Subject: Suitcase record player for next year's range

Hello,

We sell gifts and home audio through department stores and online. Our customers are mostly people buying their first record player, and they want one that they can carry to a friend's house, open and play. Please design us a suitcase record player with its own amplifier and loudspeakers. We expect to sell 50,000 a year.

It should look and feel like a small old-fashioned suitcase. We change colours twice a year, in lots of about 5,000, and a new colour must not need new tooling. The shelf carton allows 400 x 320 x 130 mm for the player, handle and feet included, and 3 kg.

It must play 175, 250 and 302 mm records, about 2 mm thick, with 7.24 or 38.2 mm holes, at 33 1/3, 45 and 78 rpm within 2%. The lid may be open while it plays, and must stay open by itself. Beginners scratch records, so we want a lever that raises the stylus at least 5 mm and takes a second or more to lower it. Stylus force should not exceed 7 grams. The platter should stop by itself after an LP, whose music ends no closer than 60 mm from the centre.

Power comes from our 5 V, 2 A adapter with a 5.5 x 2.1 mm plug. We need 1 W per channel, 3.5 mm sockets for headphones and line in, and phono sockets for a hi-fi.

The handle must take three times the player's weight. People will stand the case on its back, and lift it by the shut lid, which must not spring open. One finger should open it, with less than 20 N. It lives in dry rooms.

Factory cost must stay below 24 euros. Our plant assembles, and has woodworking and upholstery. Nearby suppliers offer moulding, thermoforming, extrusion, die-casting, pressing, welding, turning, wire and spring work, plating, painting, printing and electronics.

Regards,
Purchasing, home audio

## Design

## What the carton and the records decide

The largest record is 302 mm across. The carton allows 320 mm of depth, and a handle in front and feet behind take about 28 mm of it. That leaves 292 mm for the case, so a 12-inch record cannot lie inside it. The record must overhang while it plays, and the open lid must leave room for it.

The loads at the brief's limits are:

- **Handle:** 3 kg x 9.81 x 3 = 88 N.
- **Latch:** the whole player hung from its shut lid, 3 kg x 9.81 = about 30 N.
- **Supply:** 5 V x 2 A = 10 W for motor, amplifier and lamp.

## The main choices

| Question | Chosen | Rejected, and why |
|---|---|---|
| Case | Board carcass wrapped in leatherette | Moulded shells need two large tools, and still a wrap to feel like a suitcase. With a wrap, a new colour is only a new roll. |
| 12-inch record | Overhangs a 350 x 252 mm case | A case that holds it breaks the carton's depth. |
| Motor | Beside the platter | Under a 200 mm platter the centres are at most about 93 mm. A 400 mm belt then needs a 120 mm drum to be taut, and lies only 102° round the pulley. |
| Pickup | Ceramic | A magnetic one needs a phono preamplifier and a finer arm, which cost more. |

## Stacking the height

A 52 mm loudspeaker stands in the front wall between floor and deck. The base is 62.5 mm high. Less covering, 4 mm floor and the deck's 5 mm recess, 53 mm remain.

In the lid, the tallest thing is the screw of the arm clip, 39 mm above the seam. The lined lid offers 40.5 mm, so it is 45.5 mm high.

The record's underside runs 19 mm above the seam. It passes over the rims, and at the back it reaches into the hollow of the open lid. The hinges stop at 100°, where the lid leans back on them.

## Turning the record at three speeds

The motor is a bought governed type for 1,130, 1,520 and 2,600 rpm. With a 0.5 mm belt, the 110 mm drum and 2.8 mm pulley give (110 + 0.5) / (2.8 + 0.5) = 33.5 to 1. That makes 33.7, 45.4 and 77.6 rpm before trimming.

At 112 mm centres the belt's path is 429 mm. A 400 mm belt is stretched 7%, needs no tensioner, and lies 123° round the pulley. It leaves under the platter's rim, with 1.5 mm to spare. A small cover keeps fingers off the pulley.

The platter turns on a fixed steel spindle in a 16 mm long sintered bush. Three rubber pads reach out to 86 mm radius, so that even a 175 mm record covers them.

## An arm that beginners can use

The stylus is 192 mm from the arm's post and overhangs the spindle by 9.4 mm. With the head turned 22°, it stays within 4.5° of the groove's tangent from 147 to 53 mm radius. A straight head would be 18° to 26° out.

A small steel counterweight leaves an estimated 5.6 g on the stylus.

The cue lever turns a ramp that raises a platform by 2.4 mm, 26 mm from the post. The first 1 mm closes the gap to the tube, so the stylus rises (2.4 - 1) x 192 / 26 = 10 mm, less the play in the pivot. Stiff silicone grease in the platform's guide slows the descent.

A lever on the post's foot works two leaf switches. One starts the motor when the arm leaves its rest. The other stops it at 54.5 mm groove radius, set by a screw. Some singles carry music that far in, so a slide switch bypasses the stop.

## Carrying, and lifting by the lid

The bail is 4.5 mm steel wire with pivots 106 mm apart. A narrow strap or hook in the middle loads it most. With 88 N there, and the ends taken as free, the moment is 88 x 106/4 = 2,330 Nmm. Divided by 8.9 mm³ this is 262 MPa, against a yield of 355 MPa. The program's load case of 100 N gives 298 MPa by this sum. The forks also keep the legs from closing, which lowers both. Wire of 3.5 mm, with 4.2 mm³, would reach 555 MPa on the hook and bend. The bail's ends are hammered to 2.25 mm, to turn in the forks' 2.8 mm slots. Before release it is to be tried on a hook.

A hasp on the lid swings down over a keeper on the base. A 0.8 mm spring wire snaps behind a nose and takes up the rattle. The wire alone would yield to a pull on the lid, so after 0.5 mm the hasp's bar meets the keeper. The bar bears farther out than the hasp's pivot, so the pull draws the hasp inward.

Four rubber feet, 10 mm high, stand on the rear walls. The phono sockets sit in a well and project only 4.5 mm, and the heels of the shut hinges 7.7 mm, so the case can stand on its back.

## Pieces, materials and processes at 50,000 a year

| Pieces | Material | Process, and what it asks |
|---|---|---|
| Walls, floor, lid top, deck board | MDF, 9 and 4 mm | Sawn and routed; stock thicknesses, rebates for gluing |
| Corner blocks | Pine | Sawn from strip and drilled; grain lengthwise |
| Coverings, lining, grille cloth | PU leatherette, fabric | Cut flat; coverings and lining glued over the form |
| Corner caps, latch plate, keeper, hasp | Steel DC01, chromed | Pressed; one thickness, radii at the bends |
| Grilles | Steel DC01, painted | Stamped; webs wider than the sheet is thick |
| Handle plates | Zinc, nickelled | Die-cast; draft |
| Bail and grip | S355 wire, foam | Bent; grip moulded over it |
| Chassis, platter, belt cover, most arm parts, levers, knobs, sliders, record adapter, jack panel | ABS | Moulded; walls near 2 mm, draft, cored bosses |
| Arm post, cue platform | Acetal | Moulded; both slide in ABS |
| Spindle, pulley | Free-cutting steel, brass | Turned; standard bar |
| Catch wire, springs | Spring steel, stainless steel | Bent or coiled from wire; open radii |
| Arm tube, counterweight | Aluminium, mild steel | Sawn from stock |
| Circuit boards | FR4 | Etched and soldered; plug-in leads |

Motor, belt, cartridge, loudspeakers, switches, sockets, potentiometers, hinges, rubber parts and screws are bought. Their mounting sizes are taken as they come.

## Order of assembly

1. Glue the base and its blocks, lay in grille cloths and grilles, then wrap. Fit caps, keeper, handle, loudspeakers, feet and sockets.
2. On the chassis, fit spindle, motor, cue parts, arm post, trip lever, switches and speed board. Add the arm, platter, belt, belt cover and cartridge.
3. Set the chassis in three rubber mounts on the deck board, and add the amplifier and knobs.
4. Plug in the leads, lower the deck on to its ledge and drive four screws.
5. Build the lid and hinge it on. Hook the riveted latch on the keeper of the shut case, drill through its plate and nail it where it lies. This takes up the tolerances of both halves.

## Check against the brief

| Target | Verdict |
|---|---|
| 400 x 320 x 130 mm | Met: 353 x 280 x 115 mm over handle, caps and feet |
| 3 kg | Met: 2.46 kg |
| New colours without tooling | Met: only the covering changes |
| Three record sizes, two holes | Met: 7.1 mm spindle and a 38 mm adapter. A 302 mm record clears the belt cover by only 3 mm, so a badly warped one may touch. Warped records are to be tried; thicker pads would lift them clear. |
| Speeds within 2% | To be tested: each player is trimmed. The motor must hold 78 rpm on what the protective diode and the cut-off leave of 5 V. |
| Lid stays open | Met: rests at 100° |
| Stylus lift 5 mm | Met: 7 mm or more with the play in pivot and post taken up |
| Lowering in 1 s or more | To be tested: estimated 1.2 to 1.9 s |
| Stylus force 7 g | To be tested: estimated 5.6 g |
| Stop after the music | To be tested: set to 54.5 mm, adjustable, but the groove must push the switch open through the arm |
| 1 W per channel | To be tested: about 2 W expected into 4 ohms |
| Adapter and sockets | Met in plugs and sockets. The circuit is not drawn: at the inlet it is to have a fuse, a reverse diode and an over-voltage cut-off, because a 12 V adapter with the same plug could overheat the parts. The cut-off is to open between 5.5 and 6 V and to bear at least 30 V. Before release it must be tried on a 24 V adapter, as these share the plug too. |
| Handle, three times the weight | Met by the sum: 262 MPa at 88 N on a narrow hook, against a yield of 355 MPa. The trial on a hook is still to be done. |
| Standing on its back | Met: 10 mm feet, 2.3 mm more than the hinges project |
| Lifting by the lid | To be tested: the nails and screws in MDF |
| Opening below 20 N | To be tested: estimated 11 N |
| 24 euros | Not costed. The ceramic pickup, single stretched belt and moulded platter serve it. Suppliers' prices at 50,000 a year and our plant's hours must be added up before release. |
| Dry rooms | Met: standard MDF is made for them, and the case's steel fittings are plated, painted, blackened or stainless |

Two more weak spots stay open. The rubber mounts damp the motor's buzz but are too stiff to keep bass or knocks from the stylus. Softer ones must be chosen, and tried at full volume. The cartridge's pin-out must be checked on delivered parts, because a wrong order can cancel the bass.

design.py (build123d, millimetres) builds the pieces and their assembly, and ends with product, the parts list, where each made piece names the folder of its shop programs. Its other words: bodies: what moves as one, the first standing still; joins: how the copies of a body hold; joints: a tree, each at 0 in the pose drawn; stops: copies that meet at the end of a range; couples: gears, screws, belts and cables; followers: pushed along until they touch; springs: their two ends; cables: drawn only; order: each copy with the way it comes from, and how far; show: about six seconds of the product at work; bends: pressed aside as the other moves; in_place: wound, tied or threaded where it sits; yearly: how many are made in a year; spec: the ratings, loads, sizes and flows of such a product. Part 1 of 3:

FILE: design.py
from math import acos, atan2, cos, degrees, radians, sin, tan

from build123d import *


# ---- Case. Heights on a wall count from the outside of the floor, or of the lid's top.
CASE_L, CASE_W, BASE_H, LID_H = 350, 252, 62.5, 45.5
EDGE_R = 8  # on the wood
SKIN, TURN_IN = 0.5, 5  # leatherette, and its reach down the inside
WALL, PANEL, REBATE = 9, 4, 3
WOOD_L, WOOD_W = CASE_L - 2 * SKIN, CASE_W - 2 * SKIN
ROOM_L, ROOM_W = WOOD_L - 2 * WALL, WOOD_W - 2 * WALL
FOOT_D, FOOT_H, FOOT_SEAT, FOOT_PITCH = 12, 6, 2, (280, 184)
REAR_FOOT_D, REAR_FOOT_H, REAR_FOOT_SEAT, REAR_FOOT_Z = 15, 10, 2.8, 18  # the carried case is set down on these, clear of hinges and sockets
SEAM = FOOT_H + BASE_H
PILOT, BOSS_HOLE, BOSS_D, CLEAR = 2.1, 2.3, 6.4, 3.4  # for 2.9 and 3 mm screws in wood, in plastic and through
SMALL_PILOT, SMALL_BOSS_D, SMALL_CLEAR = 1.7, 5, 2.5  # for 2.2 mm screws
PILOT_DEEP, WASHER_T = 6.5, 0.8
CAP_T, CAP_PIN, CAP_EAR, CAP_WAIST = 0.6, 18, 5, 22.8
PIN_D, PIN_HOLE, PIN_PILOT, PIN_DEEP = 1.4, 1.6, 1, 8  # screw nails
GRILLE_X, GRILLE_Z, GRILLE_L, GRILLE_H, GRILLE_R = 113.5, 32.5, 68, 37, 4.5
GRILLE_T, GRILLE_LAP = 0.5, 2  # the covering laps over its rim
GRILLE_RECESS = GRILLE_L + 2 * GRILLE_LAP, GRILLE_H + 2 * GRILLE_LAP, GRILLE_R + GRILLE_LAP
MESH_HOLE, MESH_PITCH, MESH_ROWS, MESH_COLUMNS = 1.5, 2.2, 19, 31
SPEAKER_Z, SPEAKER_PITCH, SPEAKER_T, CONE_D, CONE_ROOM, WINDOW = 31, 42, 0.8, 47, 4, (44, 31)
GASKET_D, GASKET_T, GASKET_SEAT = 51, 1.2, 51.6  # the card ring on a loudspeaker's flange, and its seat
HINGE_X, HINGE_OUT, HINGE_T, LID_OPEN = 100, 2.6, 1.5, 100
HINGE_L, HINGE_LEAF, HINGE_HEEL, HINGE_SCREWS, HINGE_SCREW_Z = 50, 24, 5, (-17, 0, 17), 10
JACK_Z, JACK_OPENING, JACK_SCREW_X, JACK_SINK = 28, (56, 24, 4), 37, 5  # the sockets stand in a well
BLOCK, BLOCK_H, BLOCK_PILOT = 18, BASE_H - TURN_IN - SKIN - PANEL, 23

# ---- Latch, from the middle of the seam: y up, z out of the wall.
LATCH_W, LATCH_H, LATCH_T, LATCH_PROUD, LATCH_R, LATCH_GAP = 27, 16, 0.6, 7, 3.5, 0.2
LATCH_BLOCK_W, LATCH_BLOCK_H, KEEPER_H, KEEPER_L, LATCH_PIN_X, LATCH_PIN_Y = 12.4, 12, 15.5, 18, 10, 12
KEEPER_SCREW_X, KEEPER_SCREW_Y, KEEPER_HOLE, KEEPER_PILOT_Y, KEEPER_BEND_R = 9.3, -9, 2.3, -3, 0.6
HASP_W, HASP_TOP, HASP_FOOT, HASP_T, HASP_WINDOW = 25, 8.5, -25, 0.7, 14
HASP_BAR = -KEEPER_H - 0.5  # a pull on the lid brings the bar against the keeper before the catch wire is overbent
HASP_PIVOT, HASP_RIVET, HASP_PIVOT_HOLE, HASP_OPEN = (5, 4.1), 2, 2.1, 90
HASP_SKIRT = 1.8, 1, 2.6  # off the wall: at the pivot, over the keeper's flange, which stops it, and at the finger's end
WIRE_D, WIRE_AT, WIRE_HOLE = 0.8, (-16.1, 3), 1  # the catch wire tilts freely in its holes
HOOK_R, HOOK_L = 1.2, 2.2  # its ends are bent over outside the skirts
PRELOAD, CATCH, FLANK = 0.35, 0.5, 40  # the keeper's seat bends it, and its noses further: about 11 N at the hasp's bar

# ---- Handle
HANDLE_X, HANDLE_Z, HANDLE_OUT, HANDLE_HANGS, HANDLE_SWING = 53, 48, 8, 2, 176
PLATE_L, PLATE_H, PLATE_T, PLATE_SCREW_X, PLATE_DISH = 40, 18, 3, 10.5, 1.2
FORK_W, FORK_SLOT, FORK_R, EYE_HOLE = 6, 2.8, 3.5, 2.1
BAIL_D, BAIL_DROP, BAIL_R, EYE_END, EYE_L = 4.5, 38.5, 10, 3, 8
GRIP_L, GRIP_TOP, GRIP_H, GRIP_T, GRIP_R = 114, 27, 24, 18, 19

# ---- Deck board and controls
DECK_T, DECK_GAP = 4, 0.8
DECK_Z = SEAM - TURN_IN  # its underside lies on the corner blocks, and on a ledge in all four walls
DECK_SCREW_PITCH = ROOM_L - BLOCK, ROOM_W - BLOCK
CONTROL_X, LINE_IN_Y, TONE_Y, VOLUME_Y, LAMP_Y, PHONES_Y = 146, 36, 6, -28, -50, -66
POT_HOLE, SOCKET_HOLE, LAMP_HOLE, MOUNT_HOLE = 7.3, 6.3, 3.2, 10
KNOB_D, KNOB_H, KNOB_GAP, KNOB_BORE = 20, 12, 1, 5.85  # squeezes the split, splined 6 mm shaft
SHAFT_D, SHAFT_L, SPLINE_L, NECK_L = 6, 15, 7, 7

# ---- Turntable, from the spindle and the chassis's top face
SPINDLE_X, FLOAT = -60, 6  # on the deck board
SHELL, SKIRT, ROOT_R = 2, 4.5, 0.5
CHASSIS_OUTLINE = [(-75, -22), (-20, -46), (190, -46), (190, 108), (70, 108), (-75, 22)]
CUT_OUT = [(-45, -14), (-15, -32), (118, -32), (126, -22), (185, -22), (185, 83), (169, 89), (169, 102), (74, 102), (-45, 26)]
RIBS = [((-40, 0), (-11, 0)), ((11, 0), (100, 0)), ((-12, -26), (112, -26)), ((0, -26), (0, -11)), ((0, 11), (0, 43)),
        ((45, -26), (45, 72)), ((105, -26), (105, 45)), ((-36, 20), (70, 88))]
MOUNTS, MOUNT_FOOT = [(-60, 0), (138, -35), (180, 97)], -FLOAT - DECK_T - 2
WELL_D, WELL_FLOOR, WELL_T = 20, -11, 3
SPINDLE_D, SPINDLE_TOP, COLLAR_D, COLLAR_T, STUD_D, STUD_L = 7.1, 25, 12, 1.5, 5, 12  # a record's hole is 7.24
SPINDLE_NOSE, STUD_PITCH, RELIEF_D, RELIEF_W = (1.7, 3), 0.8, 3.8, 2
JOURNAL_D, BUSH_D, BUSH_L, BUSH_CHAMFER = 7.97, 12, 16, 0.4  # runs in a sintered bush 8 x 12 x 16
THRUST_T, CLIP_Z, CLIP_GROOVE, CLIP_GROOVE_W = 1.6, 10.1, 6, 0.8  # groove for an E-clip DIN 6799 6
PLATTER_D, PLATTER_TOP, PLATTER_RIM, DRUM_D, DRUM_FOOT, HUB_BORE = 200, 13, 8, 110, 1.5, 8.6  # the belt runs out under the rim
HUB_Z, DISH_Z, DISH_R = WELL_FLOOR + COLLAR_T + THRUST_T, CLIP_Z - 0.6, 16.5  # the dish has room for the clip beside the spindle
PAD_R, PAD_D, PAD_T, PAD_SINK = 82, 8, 1.5, 0.5
RECORD_T = 2
RECORD_TOP = PLATTER_TOP - PAD_SINK + PAD_T + RECORD_T
MOTOR_X, MOTOR_SCREW_R, MOTOR_LIP = 112, 11.25, 1.2  # beside the platter, so that the belt lies 123 degrees round the pulley
MOTOR_SEAT_D, MOTOR_SINK = 36, 10
COVER_D, COVER_H, COVER_BRIM, COVER_SPIGOT, COVER_GAP, COVER_SCREW_X = MOTOR_SEAT_D - 0.4, 11, 40, 1.5, 1.5, 27  # over pulley and motor screws
MOTOR_TAGS = [(14, y, -28) for y in (-4.5, -1.5, 1.5, 4.5)]  # plus, minus and the governor's two
BELT_Z, BELT_W, BELT_T = 4.5, 4, 0.5
PULLEY_D, PULLEY_CROWN, PULLEY_FLANGE, PULLEY_GAP, PULLEY_ENDS = 2.8, 0.05, 7, 4.8, (-13.5, 3.4)  # 33.5 to 1 at the belt's middle
PULLEY_BORE, PULLEY_BORE_L, PULLEY_LEAD_IN = 2, 9, 0.3  # blind: the belt runs on solid brass
MOTOR_SHAFT_D, GRUB_D, GRUB_L, GRUB_Z = 1.99, 1.6, 2.5, -9.5  # the pulley's set screw
ADAPTER_AT, ADAPTER_D, ADAPTER_H, ADAPTER_BORE = (106, 68), 38, 5, 7.85  # for records with the 38.2 hole
PEG_H, PEG_TAPER, ADAPTER_Z = 9, 3, 2  # it wedges on a self-holding taper, higher or lower as the sizes fall
PEG_D = ADAPTER_BORE + 2 * ADAPTER_Z * sin(radians(PEG_TAPER))

# ---- Tonearm, cueing and auto-stop; angles count from +x about the arm's post
PIVOT, ARM_Z, ARM_L, HEAD_OFFSET, ARM_LIFT = (160, 88), 25, 192, 22, 13.5  # a 302 mm record clears the cue platform by 4
SWING_BACK, SWING, STOP_R, STOP_T = 1.5, 48, 15, 2.4  # from just past the rest to a groove radius of 44
TOWER_TOP, TOWER_FOOT, POST_D, POST_PLAY, POST_FLAT, POST_FOOT = 14, -5, 10, 0.2, 4, -14.5
POST_BORE, WIRE_WAY, POST_EYE, HOUSING_EYE = 5.6, 4, 2.2, 1.98  # for the signal leads and the 2 mm cross pin
HOUSING_W, HOUSING_Y, HOUSING_Z, SOCKET_END = 18, (-12, 20), (-7.5, 7), -21
TUBE_D, TUBE_WALL, TUBE_ENDS, TUBE_SOCKET = 6, 0.5, (-11, -156), 6.22
HEAD_START, HEAD_Z, HEAD_WALL, CARTRIDGE_SCREW_Y = -146, 4.5, 1.4, 11
WEIGHT, WEIGHT_Y = (12.5, 10, 8), 12  # leaves 5.6 gf on the stylus
REST_Y, CLIP_X, CLIP_SEAT, CLIP_SPIGOT, WAVE_H = -38, PIVOT[0] + 12, 28.3, 6, 0.6
CUE_R, CUE_ANGLE, CUE_LEG_ANGLE, CUE_GAP, CUE_LIFT, CUE_STOP, CUE_TURN = 26, 275, 258, 1, 2.4, 3.1, 60  # lifts the stylus 7.5 mm, after the pivot's play
STEM_D, STEM_PLAY, STEM_FOOT, GUIDE_TOP, WEB_T, WEB_FOOT = 7.6, 0.25, -13, 15, 1.8, 7  # silicone damping grease of 600,000 cSt fills the play
CUE_LEVER_T, CUE_LEVER_W, CUE_PEG_D = 3, 7, 4
CUE_NOTCH = 0.3  # keeps the cued arm over its rest, against the park switch's blade
PLATFORM_TOP = ARM_Z - TUBE_D / 2 - CUE_GAP
TRIP_ANGLE, TRIP_AT, TRIP_R, TRIP_Z, TRIP_TIP, TRIP_W, TRIP_T = 236, 44.7, 25, -9, 6.5, 6, 3  # trips at a groove radius of 54.5
SET_LUG = 9.3  # the set screw seats here, with its point in a hole of the post
BLADE_ROOT, BLADE_OPEN, BLADE_T, TRIP_NOSE = 46, 5, 0.2, 2
SWITCH_L, SWITCH_W, SWITCH_T, SWITCH_SCREW_X, SWITCH_BOSS_D, SWITCH_RIB = 10, 8, 3.6, -5, 5.8, 1.4
SPRINGS = {"cue": dict(wire=0.6, outer=9.6, active_coils=7, free_length=13, fitted_length=-STEM_FOOT - SHELL),  # light, so that the grease lets the stylus down slowly
           "trip": dict(wire=0.4, outer=3.6, active_coils=4, free_length=5, fitted_length=4),
           "hasp": dict(wire=0.4, outer=3.2, active_coils=6, free_length=7.2, fitted_length=4.6)}  # two on its rivet brake the hasp, so that it stays open

# ---- Boards, each in its own plane
BOARD_T, LEAD_HOLE = 1.6, 1
PLUG_PITCH = {"ZH": 1.5, "PH": 2, "XH": 2.5}  # JST series; plugs of one series and number of ways have the same pin-out
SPEED_BOARD, SPEED_BOARD_AT, SPEED_SCREWS = (36, 56), (165, 10, -8.2), [(-13, 0), (13, 23), (13, -23)]
SPEED_AT, AUTO_AT, SLIDE_STEP, SLIDE_H, LEVER_W, LEVER_TOP = (-9, 13), (-9, -13), 2, 4.5, 1.5, 8.5
SLIDER, SLIDER_FLANGE, SLIDER_Z = (5, 4.4, 10), (14, 7, 1.2), SLIDE_H + 0.2  # its flange is caught between switch and chassis
SPEED_PLUGS = {"power": (0, -22, "PH", 2), "motor": (10, -9, "PH", 4), "leaves": (10, 9, "PH", 5)}  # x, y, series, ways
AMP_BOARD, AMP_BOARD_CENTRE, AMP_Y, AXIS_H = (120, 42), (0, -21.5), -15, 6.5
AMP_PLUGS = {"cartridge": (-50, -36, "ZH", 4), "line": (-35, -36, "PH", 3), "power": (-2, -36, "XH", 2), "deck": (11, -36, "PH", 2), "speakers": (40.5, -36, "XH", 4)}
POT_PINS = [(x, y) for y in (-5, -7.5) for x in (2.5, 0, -2.5)]  # 9 mm pattern RK097: anticlockwise end, wiper and clockwise end of each gang
POWER_PINS = [(-2.5, -13.75), (2.5, -13.75)]
SOCKET_PINS = [(0, -3), (-3.5, -10), (-3.5, -6.5), (3.5, -10), (3.5, -6.5)]  # sleeve, tip, its break contact, ring, its break contact
LAMP_PINS = [(-1.25, -5), (1.25, -5)]
JACK_BOARD, JACK_BOARD_CENTRE, JACK_BOARD_Y, DC_X, PHONO_X, PHONO_PITCH = (46, 34), (0, 17.3), -8, -15, 7, 16
JACK_PLUGS = {"power": (-11, 28, "PH", 2), "line": (11, 28, "PH", 3)}
DC_TABS, TAB_SLOT = [(0, 13.7, 0), (0, 7.7, 0), (4.7, 10.7, 90)], 3  # centre pin, sleeve and switch: x, y, angle
PHONO_PINS, SOCKET_WAY = [(-8, 8), (0, 4), (8, 8)], 10.5

LOW, HIGH = (Align.CENTER, Align.CENTER, Align.MIN), (Align.CENTER, Align.CENTER, Align.MAX)


def polar(r, angle):
    return r * cos(radians(angle)), r * sin(radians(angle))


def post(d, z0, z1, draft=0.5):
    """A round boss or core, d across at z0, that narrows toward z1."""
    h = abs(z1 - z0)
    return Solid.make_cone(d / 2, d / 2 - h * sin(radians(draft)), h, Plane((0, 0, z0), z_dir=(0, 0, z1 - z0)))


def rod(d, start, end):
    way = Vector(end) - Vector(start)
    return Solid.make_cylinder(d / 2, way.length, Plane(start, z_dir=way))


def at_level(part, z):
    return part.edges().filter_by(Plane.XY).filter_by_position(Axis.Z, z - 0.01, z + 0.01)


def turned(*points):
    """A solid of revolution from (radius, z) points."""
    with BuildPart() as part:
        with BuildSketch(Plane.XZ):
            Polygon(*points, align=None)
        revolve(axis=Axis.Z)
    return part.part


# ---- Where things stand
BASE, LID = Pos(0, 0, FOOT_H), Pos(0, 0, SEAM + LID_H) * Rot(0, 180, 0)
FLIP = Rot(180, 0, 0)
FACES = [Rot(0, 0, 90 * k) * Pos(0, -(CASE_L if k % 2 else CASE_W) / 2) * Rot(90, 0, 0) for k in range(4)]  # front, right, rear, left
FORE, SIDE, AFT = 0, 1, 2
FRONT, REAR = BASE * FACES[FORE], BASE * FACES[AFT]
CORNERS = [Pos(x * CASE_L / 2, y * CASE_W / 2) * Rot(0, 0, 90 * k) for k, (x, y) in enumerate(((-1, -1), (1, -1), (1, 1), (-1, 1)))]
CAP_FACES = Plane.XY, Plane.YZ, Plane.ZX
GRILLES = [(x, GRILLE_Z) for x in (-GRILLE_X, GRILLE_X)]
SPEAKERS = [(x, SPEAKER_Z) for x in (-GRILLE_X, GRILLE_X)]
SPEAKER_SCREWS = GridLocations(SPEAKER_PITCH, SPEAKER_PITCH, 2, 2).local_locations
HANDLE_SCREWS = [(x + dx, HANDLE_Z) for x in (-HANDLE_X, HANDLE_X) for dx in (-PLATE_SCREW_X, PLATE_SCREW_X)]
KEEPER_SCREWS = [(x, BASE_H + KEEPER_SCREW_Y) for x in (-KEEPER_SCREW_X, KEEPER_SCREW_X)]
LATCH_PINS = [(x, LID_H - LATCH_PIN_Y) for x in (-LATCH_PIN_X, LATCH_PIN_X)]
JACK_SCREWS = [(x, JACK_Z) for x in (-JACK_SCREW_X, JACK_SCREW_X)]
PANEL_PINS = GridLocations(CASE_L - 2 * CAP_PIN, CASE_W - 2 * CAP_PIN, 2, 2).local_locations
FEET = GridLocations(*FOOT_PITCH, 2, 2).local_locations
REAR_FEET = [(way * FOOT_PITCH[0] / 2, REAR_FOOT_Z) for way in (-1, 1)]
DECK_SCREWS = GridLocations(*DECK_SCREW_PITCH, 2, 2).local_locations
LATCH = FRONT * Pos(0, BASE_H)
HASP_SPRINGS = [LATCH * Pos(way * LATCH_BLOCK_W / 2, *HASP_PIVOT) * Rot(0, way * 90, 0) for way in (-1, 1)]
HANDLE = FRONT * Pos(0, HANDLE_Z, HANDLE_OUT) * Rot(-HANDLE_HANGS, 0, 0)
JACK_PANEL = REAR * Pos(0, JACK_Z)
JACK_PCB = JACK_PANEL * Pos(0, JACK_BOARD_Y, -JACK_SINK) * Rot(-90, 0, 0)
AMP_PCB = Plane((CONTROL_X + AXIS_H + BOARD_T, AMP_Y, DECK_Z), x_dir=(0, -1, 0), z_dir=(-1, 0, 0)).location
CHASSIS = Pos(SPINDLE_X, 0, DECK_Z + DECK_T + FLOAT)
# on the chassis
MOTOR, PULLEY = Pos(MOTOR_X, 0, -MOTOR_SINK - SHELL - MOTOR_LIP), Pos(MOTOR_X, 0, BELT_Z)
MOTOR_SCREWS = PolarLocations(MOTOR_SCREW_R, 3).local_locations
ARM = Pos(*PIVOT, ARM_Z)
STYLUS = Pos(0, -ARM_L) * Rot(0, 0, -HEAD_OFFSET)  # on the arm
TRIP = Pos(*PIVOT) * Rot(0, 0, TRIP_ANGLE)
PARK_SWITCH = TRIP * Pos(BLADE_ROOT, TRIP_W / 2 + TRIP_NOSE + BLADE_T / 2 - (BLADE_ROOT - TRIP_R) * tan(radians(BLADE_OPEN)), POST_FOOT + 1) * Rot(0, 180, 0)
END_SWITCH = TRIP * Rot(0, 0, -TRIP_AT) * Pos(BLADE_ROOT, -TRIP_TIP - BLADE_T / 2, TRIP_Z) * Rot(0, 0, 180)
CUE = Pos(*PIVOT) * Pos(*polar(CUE_R, CUE_ANGLE))
CUE_LEG = Vector(polar(CUE_R, CUE_LEG_ANGLE)) - Vector(polar(CUE_R, CUE_ANGLE))
CUE_LEVER = CUE * Rot(0, 0, degrees(atan2(CUE_LEG.Y, CUE_LEG.X)) + CUE_TURN / 2)
SPEED_PCB = Pos(*SPEED_BOARD_AT) * Rot(0, 180, 0)  # its parts hang down
SLIDERS = {3: Pos(*SPEED_AT) * FLIP * Rot(0, 0, 90), 2: Pos(*AUTO_AT) * FLIP * Rot(0, 0, 90)}  # by their ways, on that board


def hinge_screws(height):
    return [(x + dx, height - HINGE_SCREW_Z) for x in (-HINGE_X, HINGE_X) for dx in HINGE_SCREWS]


def wall_pins(face):
    """Where the caps are nailed on."""
    return [(way * ((CASE_W if face == SIDE else CASE_L) / 2 - CAP_PIN), CAP_PIN) for way in (-1, 1)]


def land_top(height):
    """Where a wall's inner face ends: in the base, at the ledge for the deck board."""
    return height - (TURN_IN if height == BASE_H else SKIN)


def mouth(height):
    """Between the wooden rims."""
    ledge = REBATE if height == BASE_H else 0
    return ROOM_L + 2 * ledge, ROOM_W + 2 * ledge


def lever_seat(ways):
    """On a slide switch, at its first position."""
    return Pos(-SLIDE_STEP * (ways - 1) / 2, 0)


def control(y):
    """Under the deck board, with x along the amplifier board and y toward it."""
    return Pos(CONTROL_X, y, DECK_Z) * Rot(0, 0, -90)


# ---- The wooden case
def rounded_box(length, width, height, radius):
    """Stands on z = 0; all edges but the top ones are round."""
    with BuildPart() as box:
        Box(length, width, height, align=LOW)
        fillet(box.edges().filter_by(Axis.Z) + box.edges().group_by(Axis.Z)[0], radius)
    return box.part


def wall(height, face):
    """Outer face on z = 0. Front and rear walls are rebated for the sides, and all four for the panel."""
    side = face == SIDE
    length = WOOD_W if side else WOOD_L
    with BuildPart() as part:
        with Locations(Location((0, SKIN, -2 * EDGE_R), (-90, 0, 0))):
            add(rounded_box(length, 4 * EDGE_R, height - 2 * SKIN, EDGE_R))
        Box(length - 2 * (WALL - REBATE) * side, 2 * height, WALL, align=HIGH, mode=Mode.INTERSECT)
        with BuildSketch(Plane.XY.offset(-WALL)):
            Rectangle(length, 2 * height)
            with Locations((0, SKIN + PANEL)):
                Rectangle(length if side else ROOM_L, land_top(height) - SKIN - PANEL, align=(Align.CENTER, Align.MIN), mode=Mode.SUBTRACT)
        extrude(amount=REBATE, mode=Mode.SUBTRACT)
        with Locations(*wall_pins(face)):
            Hole(PIN_PILOT / 2, PIN_DEEP)
    return part.part

def make_base_front():
    with BuildPart() as part:
        add(wall(BASE_H, FORE))
        with BuildSketch():
            with Locations(*GRILLES):
                RectangleRounded(*GRILLE_RECESS)
        extrude(amount=-GRILLE_T - SKIN, mode=Mode.SUBTRACT)
        with BuildSketch():
            with Locations(*SPEAKERS):
                SlotOverall(*WINDOW)
            with Locations(*HANDLE_SCREWS):
                Circle(CLEAR / 2)
        extrude(amount=-WALL, mode=Mode.SUBTRACT)
        with Locations(*KEEPER_SCREWS):
            Hole(SMALL_PILOT / 2, PILOT_DEEP)
        with Locations(*[(x, y, -WALL) for x, y in SPEAKERS]):
            Cylinder(GASKET_SEAT / 2, GASKET_T, align=LOW, mode=Mode.SUBTRACT)
            Cylinder(CONE_D / 2, CONE_ROOM, align=LOW, mode=Mode.SUBTRACT)
            with Locations(*SPEAKER_SCREWS):
                Cylinder(PILOT / 2, PILOT_DEEP, align=LOW, mode=Mode.SUBTRACT)
    return part.part


def make_base_rear():
    with BuildPart() as part:
        add(wall(BASE_H, AFT))
        with BuildSketch():
            with Locations((0, JACK_Z)):
                RectangleRounded(*JACK_OPENING)
        extrude(amount=-WALL, mode=Mode.SUBTRACT)
        with Locations(*hinge_screws(BASE_H), *REAR_FEET):
            Hole(PILOT / 2, PILOT_DEEP)
        with Locations(*JACK_SCREWS):
            Hole(PILOT / 2)
    return part.part


def make_base_side():
    return wall(BASE_H, SIDE)


def make_lid_front():
    with BuildPart() as part:
        add(wall(LID_H, FORE))
        with Locations(*LATCH_PINS):  # drilled through the latch plate when it is set
            Hole(PIN_PILOT / 2, PIN_DEEP)
    return part.part


def make_lid_rear():
    with BuildPart() as part:
        add(wall(LID_H, AFT))
        with Locations(*hinge_screws(LID_H), *REAR_FEET):
            Hole(PILOT / 2, PILOT_DEEP)
    return part.part


def make_lid_side():
    return wall(LID_H, SIDE)


def make_lid_top():
    with BuildPart() as part:
        add(rounded_box(WOOD_L, WOOD_W, 2 * EDGE_R, EDGE_R))  # its edges are sanded flush with the walls' round-over
        Box(ROOM_L + 2 * REBATE, ROOM_W + 2 * REBATE, PANEL, align=LOW, mode=Mode.INTERSECT)
        with Locations(*PANEL_PINS):
            Hole(PIN_PILOT / 2)
    return part.part


def make_floor():
    with BuildPart() as part:
        add(make_lid_top())
        with Locations(*FEET):
            Hole(CLEAR / 2)
    return part.part


def make_corner_block():
    with BuildPart() as part:
        Box(BLOCK, BLOCK, BLOCK_H, align=HIGH)
        with Locations(Pos(), Pos(0, 0, -BLOCK_H) * FLIP):  # it goes in either way up
            Hole(PILOT / 2, BLOCK_PILOT)
    return part.part


def deck_outline():
    with BuildSketch() as plan:
        RectangleRounded(*[size - 2 * DECK_GAP for size in mouth(BASE_H)], 1)
    return plan.sketch


def deck_opening():
    with BuildSketch() as plan:
        Polygon(*CUT_OUT, align=None)
        fillet(plan.vertices(), 4)
    return Pos(SPINDLE_X, 0) * plan.sketch


def make_deck_board():
    with BuildPart() as part:
        with BuildSketch():
            add(deck_outline())
            add(deck_opening(), mode=Mode.SUBTRACT)
        extrude(amount=DECK_T)
        for d, places in deck_holes().items():
            with Locations(*places):
                Hole(d / 2)
        with Locations(*[place * Pos(0, 0, DECK_T) for place in DECK_SCREWS]):
            CounterSinkHole(CLEAR / 2, 3, counter_sink_angle=90)
    return part.part


def deck_holes():
    return {MOUNT_HOLE: [(x + SPINDLE_X, y) for x, y in MOUNTS], POT_HOLE: [(CONTROL_X, TONE_Y), (CONTROL_X, VOLUME_Y)],
            SOCKET_HOLE: [(CONTROL_X, LINE_IN_Y), (CONTROL_X, PHONES_Y)], LAMP_HOLE: [(CONTROL_X, LAMP_Y)]}


# ---- Covering
def carcass(height):
    """What the leatherette lies on: the wood's outside, its rim and the top of its inside."""
    with BuildPart() as part:
        with Locations((0, 0, SKIN)):
            add(rounded_box(WOOD_L, WOOD_W, height - 2 * SKIN, EDGE_R))
        with Locations((0, 0, height)):
            Box(*mouth(height), TURN_IN, align=HIGH, mode=Mode.SUBTRACT)
    return part.part


def openings(height):
    """Prisms through the covering: grilles, jack panel, screws and nails."""
    with BuildPart() as part:
        for place, pins in zip([*FACES, Pos()], [wall_pins(face) for face in (FORE, SIDE, AFT, SIDE)] + [PANEL_PINS]):
            with BuildSketch(Plane(place)):
                with Locations(*pins):
                    Circle(PIN_HOLE / 2)
        with BuildSketch(Plane(FACES[AFT])):
            with Locations(*hinge_screws(height), *REAR_FEET):
                Circle(CLEAR / 2)
            if height == BASE_H:
                with Locations(*JACK_SCREWS):
                    Circle(CLEAR / 2)
                with Locations((0, JACK_Z)):
                    RectangleRounded(*JACK_OPENING)
        if height == BASE_H:
            with BuildSketch(Plane(FACES[FORE])):
                with Locations(*GRILLES):
                    RectangleRounded(GRILLE_L, GRILLE_H, GRILLE_R)
                with Locations(*HANDLE_SCREWS):
                    Circle(CLEAR / 2)
                with Locations(*KEEPER_SCREWS):
                    Circle(SMALL_CLEAR / 2)
            with BuildSketch():
                with Locations(*FEET):
                    Circle(CLEAR / 2)
        else:
            with BuildSketch(Plane(FACES[FORE])):
                with Locations(*LATCH_PINS):
                    Circle(PIN_HOLE / 2)
        extrude(amount=3, both=True)
    return part.part


def covering(height):
    with BuildPart() as part:
        add(rounded_box(CASE_L, CASE_W, height, EDGE_R + SKIN))
        add(carcass(height), mode=Mode.SUBTRACT)
        with Locations((0, 0, height)):
            Box(*[size - 2 * SKIN for size in mouth(height)], TURN_IN, align=HIGH, mode=Mode.SUBTRACT)
        add(openings(height), mode=Mode.SUBTRACT)
    return part.part


def make_base_covering():
    return covering(BASE_H)


def make_lid_covering():
    return covering(LID_H)


def make_lid_lining():
    depth = LID_H - TURN_IN - SKIN - PANEL
    with BuildPart() as part:
        Box(ROOM_L, ROOM_W, depth, align=LOW)
        offset(amount=-SKIN, openings=part.faces().sort_by(Axis.Z)[-1])
    return part.part


def grille_outline():
    length, height, radius = GRILLE_RECESS
    return length - 0.4, height - 0.4, radius


def mesh_holes():
    """Staggered rows, within the covering's opening."""
    spots = [((i - (MESH_COLUMNS - 1 - j % 2) / 2) * MESH_PITCH, (j - (MESH_ROWS - 1) / 2) * MESH_PITCH * sin(radians(60)))
             for j in range(MESH_ROWS) for i in range(MESH_COLUMNS - j % 2)]
    return [(x, y) for x, y in spots if abs(x) + abs(y) < (GRILLE_L + GRILLE_H) / 2 - 3]


def make_grille():
    with BuildSketch() as blank:
        RectangleRounded(*grille_outline())
    holes = [Wire.make_circle(MESH_HOLE / 2, Plane((x, y, 0))) for x, y in mesh_holes()]
    with BuildPart() as part:
        extrude(Face(blank.wire(), holes), GRILLE_T)
    return part.part


def make_grille_cloth():
    with BuildPart() as part:
        with BuildSketch():
            RectangleRounded(*grille_outline())
        extrude(amount=SKIN)
    return part.part


# ---- Fittings
def corner_form(out, size=60):
    """The case's corner, grown by out; the case lies toward +x, +y and +z."""
    with BuildPart() as part:
        with Locations((-out, -out, -out)):
            Box(size, size, size, align=Align.MIN)
        fillet(part.edges().sort_by_distance((-out, -out, -out))[:3], EDGE_R + SKIN + out)
    return part.part


def make_corner_cap():
    r, tip, diagonal = EDGE_R + SKIN, CAP_PIN + CAP_EAR, Vector(1, 1, 1)
    with BuildSketch() as leaf:  # each of the three faces ends in a round ear
        with BuildLine():
            rise = Spline((CAP_WAIST - 0.3 * r, 0), (CAP_WAIST, r), (tip, CAP_PIN), tangents=((0.5, 1), (0, 1)))
            CenterArc((CAP_PIN, CAP_PIN), CAP_EAR, 0, 90)
            mirror(rise, Plane((0, 0, 0), z_dir=(1, -1, 0)))
            Polyline((CAP_WAIST - 0.3 * r, 0), (0, 0), (0, CAP_WAIST - 0.3 * r))
        make_face()
    with BuildPart() as part:
        for face in CAP_FACES:  # trimmed along the diagonal, as it is drawn
            extrude(Pos(-diagonal) * (face * leaf.face()), 2 * r, dir=diagonal)
        add(corner_form(CAP_T), mode=Mode.INTERSECT)
        add(corner_form(0), mode=Mode.SUBTRACT)
        with Locations(*[face.location * Pos(CAP_PIN, CAP_PIN) for face in CAP_FACES]):
            Hole(PIN_HOLE / 2)
    return part.part


def latch_form(inset):
    """The latch plate's outer face (0) or inner face (its thickness), as a solid."""
    with BuildPart() as part:
        Box(LATCH_BLOCK_W - 2 * inset, 2 * (LATCH_BLOCK_H - inset), LATCH_PROUD - inset, align=LOW)
        fillet(part.edges().filter_by(Axis.Z), 2 - inset)
        fillet(part.edges().group_by(Axis.Z)[-1], 1.3 - inset)
        with Locations((0, 0, LATCH_T - inset)):
            Box(70, 70, 5, align=HIGH)
        foot = part.faces().filter_by(Plane.XY).sort_by(Axis.Z)[1].inner_wires()[0]
        fillet(foot.edges(), 0.6 + inset)
    return part.part


def make_latch_plate():
    with BuildPart() as part:
        with BuildSketch() as plan:
            with Locations((0, LATCH_GAP)):
                Rectangle(LATCH_W, LATCH_H - LATCH_GAP, align=(Align.CENTER, Align.MIN))
            fillet(plan.vertices().group_by(Axis.Y)[-1], LATCH_R)
            with Locations((-LATCH_PIN_X, LATCH_PIN_Y), (LATCH_PIN_X, LATCH_PIN_Y)):
                Circle(PIN_HOLE / 2, mode=Mode.SUBTRACT)
        extrude(amount=LATCH_PROUD + 1)
        add(latch_form(0), mode=Mode.INTERSECT)
        add(latch_form(LATCH_T), mode=Mode.SUBTRACT)
        add(rod(HASP_PIVOT_HOLE, (-10, *HASP_PIVOT), (10, *HASP_PIVOT)), mode=Mode.SUBTRACT)
    return part.part


def keeper_edge():
    """(y, z) along the lower edge of the keeper's cheeks: a shoulder, the wire's seat, a nose and its lead-in."""
    y, z, r = WIRE_AT[0] - PRELOAD, WIRE_AT[1], WIRE_D / 2
    root, nose = y + r / cos(radians(FLANK)), y + r - CATCH
    crest = z + (root - nose) / tan(radians(FLANK))
    return [(-KEEPER_L, 1.7), (y - r, z - r), (root, z - r), (root, z), (nose, crest), (nose, crest + 0.3), (-KEEPER_H, 5.7)]


def make_keeper():
    x, top = (LATCH_BLOCK_W - LATCH_T) / 2, LATCH_PROUD - LATCH_T / 2
    with BuildPart() as part:
        with BuildSketch(Plane.XZ):  # a hat section
            with BuildLine():
                FilletPolyline((-LATCH_W / 2, LATCH_T / 2), (-x, LATCH_T / 2), (-x, top), (x, top), (x, LATCH_T / 2), (LATCH_W / 2, LATCH_T / 2),
                               radius=KEEPER_BEND_R + LATCH_T / 2)
            trace(line_width=LATCH_T)
        extrude(amount=KEEPER_L)
        with BuildSketch(Plane.YZ):
            Polygon((-LATCH_GAP, 0), (-KEEPER_L, 0), *keeper_edge(), (-KEEPER_H, LATCH_PROUD), (-LATCH_GAP, LATCH_PROUD), align=None)
        extrude(amount=LATCH_W, both=True, mode=Mode.INTERSECT)
        fillet(part.edges().filter_by(Axis.Z).group_by(Axis.Y)[0].filter_by(lambda e: abs(e.center().X) > LATCH_W / 2 - 0.1), LATCH_R)
        with BuildSketch():
            with Locations((-KEEPER_SCREW_X, KEEPER_SCREW_Y), (KEEPER_SCREW_X, KEEPER_SCREW_Y)):
                Circle(KEEPER_HOLE / 2)
            with Locations((-LATCH_PIN_X, KEEPER_PILOT_Y), (LATCH_PIN_X, KEEPER_PILOT_Y)):  # for the die's pilots
                Circle(PIN_HOLE / 2)
        extrude(amount=LATCH_T, mode=Mode.SUBTRACT)
    return part.part


def hasp_form(inset):
    """The hasp's outside (0) or inside (its thickness), as a solid."""
    with BuildPart() as part:
        with BuildSketch() as plan:
            with Locations((0, (HASP_TOP + HASP_FOOT) / 2)):
                Rectangle(HASP_W - 2 * inset, HASP_TOP - HASP_FOOT - 2 * inset)
            fillet(plan.vertices().group_by(Axis.Y)[0], 7 - inset)
            fillet(plan.vertices().group_by(Axis.Y)[-1], 4.5 - inset)
        extrude(amount=LATCH_PROUD - inset)
        fillet(part.edges().group_by(Axis.Z)[-1], 2 - inset)
    return part.part


def make_hasp():
    with BuildPart() as part:
        add(hasp_form(0))
        add(hasp_form(HASP_T), mode=Mode.SUBTRACT)
        with BuildSketch():
            with Locations((0, HASP_BAR)):
                RectangleRounded(HASP_WINDOW, 40, 1, align=(Align.CENTER, Align.MIN))
        extrude(amount=LATCH_PROUD, mode=Mode.SUBTRACT)
        with BuildSketch(Plane.YZ):  # the skirt is cut away round the pivot, so that it can swing
            Polygon((HASP_TOP, 4.8), *zip((HASP_PIVOT[0] + 1.3, -KEEPER_L, HASP_FOOT), HASP_SKIRT), (HASP_FOOT, 0), (HASP_TOP, 0), align=None)
            with Locations(HASP_PIVOT):
                Circle(HASP_PIVOT_HOLE / 2)
            with Locations(WIRE_AT):
                Circle(WIRE_HOLE / 2)
        extrude(amount=HASP_W, both=True, mode=Mode.SUBTRACT)
    return part.part


def bent_wire(*corners):
    with BuildPart() as part:
        with BuildLine() as path:
            FilletPolyline(*corners, radius=HOOK_R)
        with BuildSketch(Plane((*corners[0], 0), z_dir=(0, -1, 0))):
            Circle(WIRE_D / 2)
        sweep(path=path.line)
    return part.part


def make_catch_wire():
    x = HASP_W / 2 + HOOK_R
    return bent_wire((x, HOOK_L), (x, 0), (-x, 0), (-x, HOOK_L))


def make_handle_plate():
    with BuildPart() as part:
        with BuildSketch():
            RectangleRounded(PLATE_L, PLATE_H, 2)
        extrude(amount=PLATE_T, taper=8)
        fillet(part.edges().group_by(Axis.Z)[-1], 0.8)
        with BuildSketch(Plane.YZ) as arch:  # the fork's two cheeks
            Polygon((-7, PLATE_T - 1), (7, PLATE_T - 1), (0, HANDLE_OUT + 2 * FORK_R), align=None)
            fillet(arch.vertices().sort_by(Axis.Y)[-1], FORK_R)
        fork = extrude(amount=FORK_W, both=True, mode=Mode.PRIVATE)
        with BuildSketch(Plane.XZ):
            for x in (-1, 1):
                with Locations((x * (FORK_W + FORK_SLOT) / 4, PLATE_T - 1)):
                    Trapezoid((FORK_W - FORK_SLOT) / 2 + 0.3, 10, 88.5, align=(Align.CENTER, Align.MIN))
        add(extrude(amount=PLATE_H, both=True, mode=Mode.PRIVATE) & fork)
        with Locations((-PLATE_SCREW_X, 0), (PLATE_SCREW_X, 0)):
            add(post(7.6, PLATE_T, PLATE_T - PLATE_DISH, 35), mode=Mode.SUBTRACT)
            add(post(CLEAR + 0.2, PLATE_T, 0, 2), mode=Mode.SUBTRACT)
        add(rod(EYE_HOLE, (-FORK_W, 0, HANDLE_OUT), (FORK_W, 0, HANDLE_OUT)), mode=Mode.SUBTRACT)
    return part.part


def make_bail():
    """The pivots lie on x; it hangs toward -y."""
    neck = EYE_END - EYE_L - 1.2 * BAIL_D
    with BuildPart() as part:
        with BuildLine() as path:
            FilletPolyline((-HANDLE_X, neck), (-HANDLE_X, -BAIL_DROP), (HANDLE_X, -BAIL_DROP), (HANDLE_X, neck), radius=BAIL_R)
        with BuildSketch(Plane((-HANDLE_X, neck, 0), z_dir=(0, -1, 0))):
            Circle(BAIL_D / 2)
        sweep(path=path.line)
        for x in (-HANDLE_X, HANDLE_X):  # the ends are hammered flat
            with BuildSketch(Plane((x, neck, 0), x_dir=(1, 0, 0), z_dir=(0, 1, 0))):
                Circle(BAIL_D / 2)
            with BuildSketch(Plane((x, EYE_END - EYE_L, 0), x_dir=(1, 0, 0), z_dir=(0, 1, 0))) as flat:
                Rectangle(0.5 * BAIL_D, 1.57 * BAIL_D)  # narrow enough to turn clear of the plate
            loft()
            extrude(flat.sketch, EYE_L)
        add(rod(EYE_HOLE, (-2 * HANDLE_X, 0, 0), (2 * HANDLE_X, 0, 0)), mode=Mode.SUBTRACT)
    return part.part


def make_grip():
    with BuildPart() as part:
        with BuildSketch() as plan:
            with Locations((0, -GRIP_TOP)):
                Rectangle(GRIP_L, GRIP_H, align=(Align.CENTER, Align.MAX))
            fillet(plan.vertices().group_by(Axis.Y)[0], GRIP_R)
        extrude(amount=GRIP_T / 2, both=True)
        fillet(part.edges().filter_by(lambda e: abs(e.center().Z) > 1 and e.center().Y < -GRIP_TOP - 0.1), 7.5)
        fillet(part.faces().sort_by(Axis.Y)[-1].edges(), 3)
        add(make_bail(), mode=Mode.SUBTRACT)
    return part.part


# ---- Turntable
def d_shape(d, flat, z0, z1, draft=0.5):
    """A shaft with a flat toward +x, d across at z0, that narrows toward z1."""
    with BuildPart() as part:
        with BuildSketch(Plane.XY.offset(z0)):
            Circle(d / 2)
            with Locations((flat + d / 2, 0)):
                Rectangle(d, d, mode=Mode.SUBTRACT)
        extrude(amount=z1 - z0, taper=draft)
    return part.part


def cue_web(thickness, foot):
    """The web from the cue platform's stem to its leg, or the slot that keeps it from turning."""
    with BuildPart() as part:
        with BuildSketch(Plane.XY.offset(PLATFORM_TOP - SHELL)):
            SlotCenterPoint(CUE_LEG / 2, CUE_LEG, thickness)
        extrude(amount=foot - PLATFORM_TOP + SHELL, taper=0.5)
    return part.part


def chassis_plan(inset=0):
    with BuildSketch() as plan:
        Polygon(*CHASSIS_OUTLINE, align=None)
        fillet(plan.vertices(), 8)
        offset(amount=-inset)
    return plan.face()

def make_chassis():
    def flat(place):
        return Pos(place.position.X, place.position.Y)

    with BuildPart() as part:
        extrude(Pos(0, 0, -SKIRT) * chassis_plan(), SKIRT, taper=2)
        extrude(Pos(0, 0, -SKIRT) * chassis_plan(SHELL), SKIRT - SHELL, taper=2, mode=Mode.SUBTRACT)
        for a, b in RIBS:
            with BuildSketch(Plane.XY.offset(-SHELL)):
                SlotCenterPoint(((a[0] + b[0]) / 2, (a[1] + b[1]) / 2), b, 1.3)
            extrude(amount=-8, taper=0.7)
        # the spindle's well
        add(post(WELL_D + 2 * SHELL, -SHELL, WELL_FLOOR - WELL_T, 1))
        add(post(WELL_D, 0, WELL_FLOOR, 1), mode=Mode.SUBTRACT)
        Hole(STUD_D / 2 + 0.1)
        # the motor's sunk seat, with holes for pulley and grommets, and the boss for its cover
        with Locations((MOTOR_X, 0)):
            add(post(MOTOR_SEAT_D + 2 * SHELL, -SHELL, -MOTOR_SINK - SHELL, 1))
            add(post(MOTOR_SEAT_D, 0, -MOTOR_SINK, 1), mode=Mode.SUBTRACT)
            Hole(5)
            with Locations(*MOTOR_SCREWS):
                Hole(2.75)
            with Locations((COVER_SCREW_X, 0)):
                add(post(BOSS_D, -SHELL, -9))
                Hole(BOSS_HOLE / 2, 7.5)
        # bosses for the mounts, the speed board and the leaf switches
        bosses = [(Pos(*at), MOUNT_FOOT, BOSS_D, BOSS_HOLE) for at in MOUNTS]
        bosses += [(flat(SPEED_PCB * Pos(*at)), SPEED_BOARD_AT[2], SMALL_BOSS_D, SMALL_PILOT) for at in SPEED_SCREWS]
        bosses += [(flat(s * Pos(SWITCH_SCREW_X, 0)), s.position.Z + SWITCH_T / 2, SWITCH_BOSS_D, BOSS_HOLE) for s in (PARK_SWITCH, END_SWITCH)]
        for place, end, d, hole in bosses:
            with Locations(place):
                add(post(d, -SHELL, end))
                add(rod(hole, (0, 0, end), (0, 0, min(end + 9, -0.8))), mode=Mode.SUBTRACT)
        for switch in (PARK_SWITCH, END_SWITCH):  # two ribs keep each from turning on its screw
            with BuildSketch(Plane.XY.offset(-SHELL)):
                for side in (-1, 1):
                    with Locations(flat(switch * Pos(SWITCH_SCREW_X, side * (SWITCH_W + SWITCH_RIB) / 2)) * Rot(0, 0, TRIP_ANGLE - TRIP_AT * (switch is END_SWITCH))):
                        Rectangle(SWITCH_L, SWITCH_RIB)
            extrude(amount=switch.position.Z + SHELL, taper=0.5)
        for ways, place in SLIDERS.items():  # a slot for each slider, and a tick at each position
            with Locations(flat(SPEED_PCB * place)):
                Box(SLIDER[1] + 0.5, SLIDER[0] + SLIDE_STEP * (ways - 1) + 0.6, 3 * SHELL, mode=Mode.SUBTRACT)
                with Locations((SLIDER[1] + 0.5, 0)):
                    with GridLocations(0, SLIDE_STEP, 1, ways):
                        Box(3, 0.8, 0.6, mode=Mode.SUBTRACT)
        # the arm's tower, and the ribs that stop the trip lever
        with Locations(PIVOT):
            add(post(POST_D + 4.4, 0, TOWER_TOP))
            add(post(POST_D + 4, -SHELL, TOWER_FOOT))
            add(post(POST_D + POST_PLAY, TOWER_TOP, TOWER_FOOT), mode=Mode.SUBTRACT)
        with BuildSketch(Plane.XY.offset(-SHELL)):
            for turn, side, length in ((SWING_BACK, 1, 9.4), (-SWING, -1, 10.4)):
                with Locations(TRIP * Rot(0, 0, turn) * Pos(STOP_R, side * (TRIP_W + length - 0.15) / 2)):
                    SlotOverall(length, STOP_T, rotation=90)
        extrude(amount=POST_FOOT + SHELL, taper=0.5)
        # the cue platform's guide, the cup for its spring, and the lever's stops
        with Locations(CUE):
            add(post(STEM_D + 3.8, 0, GUIDE_TOP))
            add(post(13.8, -SHELL, STEM_FOOT + CUE_STOP))
            add(post(10.3, STEM_FOOT + CUE_STOP, -SHELL), mode=Mode.SUBTRACT)
            add(post(STEM_D + STEM_PLAY, PLATFORM_TOP - SHELL, -SHELL), mode=Mode.SUBTRACT)
            add(cue_web(WEB_T + STEM_PLAY, WEB_FOOT - 1), mode=Mode.SUBTRACT)
        with Locations(*[CUE_LEVER * Rot(0, 0, turn) * Pos(-STOP_R, side * (CUE_LEVER_W + CUE_PEG_D) / 2) for turn, side in ((0, -1), (-CUE_TURN, 1))]):
            add(post(CUE_PEG_D, 0, CUE_LEVER_T))
        # the arm rest's cradle and the clip's post, tied by a web
        with BuildSketch():
            with Locations(((PIVOT[0] + CLIP_X) / 2, REST_Y)):
                Rectangle(CLIP_X - PIVOT[0], 1.8)
        extrude(amount=ARM_Z - 5, taper=0.7)
        with Locations((PIVOT[0], REST_Y)):
            add(post(10, 0, ARM_Z - 1, 0.7))
            add(post(6.4, -SHELL, ARM_Z - 5, 0.7), mode=Mode.SUBTRACT)
            add(rod(TUBE_D + 0.4, (0, -6, ARM_Z + 0.2), (0, 6, ARM_Z + 0.2)), mode=Mode.SUBTRACT)
        with Locations((CLIP_X, REST_Y)):
            top = CLIP_SEAT + SHELL + WAVE_H
            add(post(9.6, 0, CLIP_SEAT, 0.7))
            add(post(CLIP_SPIGOT, CLIP_SEAT, top))
            add(post(6.2, -SHELL, CLIP_SEAT - 7, 0.7), mode=Mode.SUBTRACT)
            add(rod(BOSS_HOLE, (0, 0, top), (0, 0, top - 8)), mode=Mode.SUBTRACT)
        with Locations(ADAPTER_AT):  # the adapter's peg
            add(post(PEG_D, 0, PEG_H, PEG_TAPER))
            add(post(4, -SHELL, PEG_H - SHELL, 1), mode=Mode.SUBTRACT)
    return part.part


def make_spindle():
    r, tip, stud, collar, end = JOURNAL_D / 2, SPINDLE_D / 2, STUD_D / 2, WELL_FLOOR + COLLAR_T, WELL_FLOOR - STUD_L
    return turned((0, end), (stud - 0.6, end), (stud, end + 0.6), (stud, WELL_FLOOR - RELIEF_W), (RELIEF_D / 2, WELL_FLOOR - RELIEF_W), (RELIEF_D / 2, WELL_FLOOR),
                  (COLLAR_D / 2, WELL_FLOOR), (COLLAR_D / 2, collar), (r, collar), (r, CLIP_Z), (CLIP_GROOVE / 2, CLIP_Z),
                  (CLIP_GROOVE / 2, CLIP_Z + CLIP_GROOVE_W), (r, CLIP_Z + CLIP_GROOVE_W), (r, PLATTER_TOP - 1), (tip, PLATTER_TOP),
                  (tip, SPINDLE_TOP - SPINDLE_NOSE[1]), (tip - SPINDLE_NOSE[0], SPINDLE_TOP), (0, SPINDLE_TOP))


def make_bush():
    with BuildPart() as part:
        add(ring(8, BUSH_D, BUSH_L))
        chamfer(part.edges().filter_by(GeomType.CIRCLE).group_by(SortBy.RADIUS)[-1], BUSH_CHAMFER)
    return part.part


def make_platter():
    r, top, under, drum = PLATTER_D / 2, PLATTER_TOP, PLATTER_TOP - SHELL, DRUM_D / 2
    with BuildPart() as part:
        add(turned((HUB_BORE / 2, HUB_Z), (7.7, HUB_Z), (8, DISH_Z - SHELL), (DISH_R + 1.7, DISH_Z - SHELL), (DISH_R + 2.7, under),  # hub and dish
                   (drum - 2, under), (drum - 1.8, DRUM_FOOT), (drum - 0.05, DRUM_FOOT), (drum + 0.05, under),  # drum
                   (r - 2.1, under), (r - 2, PLATTER_RIM), (r, PLATTER_RIM), (r - 0.1, top - 1), (r - 1.1, top),  # rim
                   (DISH_R + 1, top), (DISH_R, DISH_Z), (HUB_BORE / 2, DISH_Z)))
        fillet(at_level(part, under) + at_level(part, DISH_Z - SHELL), ROOT_R)
        add(Pos(0, 0, HUB_Z) * make_bush(), mode=Mode.SUBTRACT)  # moulded in, and held at both ends
        for groove in (40, 57, 92):
            add(turned((groove - 0.8, top), (groove - 0.4, top - 0.4), (groove + 0.4, top - 0.4), (groove + 0.8, top)), mode=Mode.SUBTRACT)
        with BuildSketch(Plane.XY.offset(under)):
            with PolarLocations((DISH_R + drum) / 2, 6):
                Rectangle(drum - DISH_R - 2.6, 1.2)
        extrude(amount=-3, taper=1)
        with Locations((0, 0, top)):
            with PolarLocations(PAD_R, 3, 60):
                Hole(PAD_D / 2 + 0.2, PAD_SINK)
    return part.part


def make_pulley():
    (low, high), r, gap, rim = PULLEY_ENDS, PULLEY_D / 2, PULLEY_GAP / 2, PULLEY_FLANGE / 2
    bore, floor = PULLEY_BORE / 2, low + PULLEY_BORE_L
    with BuildPart() as part:
        add(turned((0, floor + 0.35), (bore, floor), (bore, low + PULLEY_LEAD_IN), (bore + PULLEY_LEAD_IN, low),  # the bore, with the drill's point
                   (rim, low), (rim, -gap), (r - PULLEY_CROWN, -gap), (r - PULLEY_CROWN, 1 - gap), (r, 0),
                   (r - PULLEY_CROWN, gap - 1), (r - PULLEY_CROWN, gap), (rim, gap), (rim, high), (0, high)))
        add(rod(GRUB_D, (0, 0, GRUB_Z), (0, -PULLEY_FLANGE, GRUB_Z)), mode=Mode.SUBTRACT)
    return part.part


def platter_room():
    """What the belt cover leaves free for the platter's rim."""
    r = PLATTER_D / 2 + COVER_GAP
    return Pos(-MOTOR_X, 0) * turned((0, -COVER_SPIGOT), (r, -COVER_SPIGOT), (r, 0), (r + 0.6, COVER_H), (0, COVER_H))


def make_belt_cover():
    with BuildPart() as part:
        add(post(COVER_D, 0, COVER_H, 2))
        fillet(at_level(part, COVER_H), 3)
        add(post(COVER_D, 0, -COVER_SPIGOT, 10))  # centres it in the motor's seat
        with BuildSketch() as brim:  # with an ear for the screw
            Circle(COVER_BRIM / 2)
            SlotCenterPoint((COVER_SCREW_X / 2, 0), (COVER_SCREW_X, 0), 10)
            fillet(brim.vertices().filter_by_position(Axis.X, 0, COVER_BRIM / 2), 3)
        extrude(amount=SHELL, taper=2)
        fillet(at_level(part, SHELL).filter_by(GeomType.CIRCLE).sort_by_distance((0, 0, SHELL))[0], 1)
        add(post(COVER_D - 2 * SHELL, -COVER_SPIGOT, COVER_H - SHELL, 2), mode=Mode.SUBTRACT)
        fillet(at_level(part, COVER_H - SHELL), 1)
        add(platter_room(), mode=Mode.SUBTRACT)
        with Locations((COVER_SCREW_X, 0)):
            Hole(CLEAR / 2)
    return part.part


def make_adapter():
    with BuildPart() as part:
        add(post(ADAPTER_D, 0, ADAPTER_H, 2))
        chamfer(part.edges().group_by(Axis.Z)[-1], 0.8)
        add(post(ADAPTER_D - 3.6, 0, ADAPTER_H - 1.8, 2), mode=Mode.SUBTRACT)
        add(post(ADAPTER_BORE + 3.4, ADAPTER_H - 1, 0, 1))
        fillet(at_level(part, ADAPTER_H - 1.8), ROOT_R)
        add(post(ADAPTER_BORE, 0, ADAPTER_H, PEG_TAPER), mode=Mode.SUBTRACT)
    return part.part


# ---- Tonearm
def post_moulding():
    top = TOWER_TOP + SHELL
    with BuildPart() as part:
        add(post(POST_D, TOWER_TOP, POST_FOOT))
        with BuildSketch(Plane.XZ.rotated((0, 0, TRIP_ANGLE + 90))):  # the flat that keys the trip lever
            Polygon((POST_FLAT, TOWER_FOOT - 0.3), (POST_FLAT - 0.09, POST_FOOT), (POST_D, POST_FOOT), (POST_D, TOWER_FOOT - 0.3), align=None)
        extrude(amount=POST_D, both=True, mode=Mode.SUBTRACT)
        add(post(HOUSING_W, TOWER_TOP, top, 2))
        for x in (-5.4, 5.4):  # two cheeks carry the cross pin
            with BuildSketch(Plane.XY.offset(top)):
                with Locations((x, 0)):
                    Rectangle(2.6, 8)
            extrude(amount=ARM_Z + 2.8 - top, taper=0.7)
        add(post(POST_BORE, top, POST_FOOT), mode=Mode.SUBTRACT)
        add(rod(POST_EYE, (-9, 0, ARM_Z), (9, 0, ARM_Z)), mode=Mode.SUBTRACT)
    return part.part


def make_arm_post():
    with BuildPart() as part:
        add(post_moulding())
        add(rod(SMALL_PILOT, (0, 0, TRIP_Z), (*polar(POST_D, TRIP_ANGLE + 90), TRIP_Z)), mode=Mode.SUBTRACT)  # drilled, for the set screw's point
    return part.part


def tube_socket(mouth, end):
    """Along y; it narrows to the tube's size, with room for the glue."""
    return Rot(-90, 0, 0) * post(TUBE_SOCKET, mouth, end)


def make_pivot_housing():
    (front, back), (low, top) = HOUSING_Y, HOUSING_Z
    with BuildPart() as part:
        with BuildSketch(Plane.XY.offset(low)):
            with Locations((0, (front + back) / 2)):
                RectangleRounded(HOUSING_W + 0.2, back - front, 2.5)
        extrude(amount=top - low, taper=1)
        fillet(part.edges().group_by(Axis.Z)[-1], 1.5)
        with BuildSketch(Plane.XY.offset(low)):
            with Locations((0, (front + back) / 2)):
                RectangleRounded(HOUSING_W - 3.8, back - front - 2 * SHELL, 0.8)
        extrude(amount=top - low - SHELL, taper=1, mode=Mode.SUBTRACT)
        fillet(at_level(part, top - SHELL), ROOT_R)
        with Locations(Rot(90, 0, 0)):  # the tube's socket
            add(post(9.6, -front - 1, -SOCKET_END, 1))
        add(tube_socket(SOCKET_END, TUBE_ENDS[0]), mode=Mode.SUBTRACT)
        add(rod(WIRE_WAY, (0, SOCKET_END, 0), (0, front + 3, 0)), mode=Mode.SUBTRACT)
        add(rod(HOUSING_EYE, (-HOUSING_W, 0, 0), (HOUSING_W, 0, 0)), mode=Mode.SUBTRACT)
    return part.part
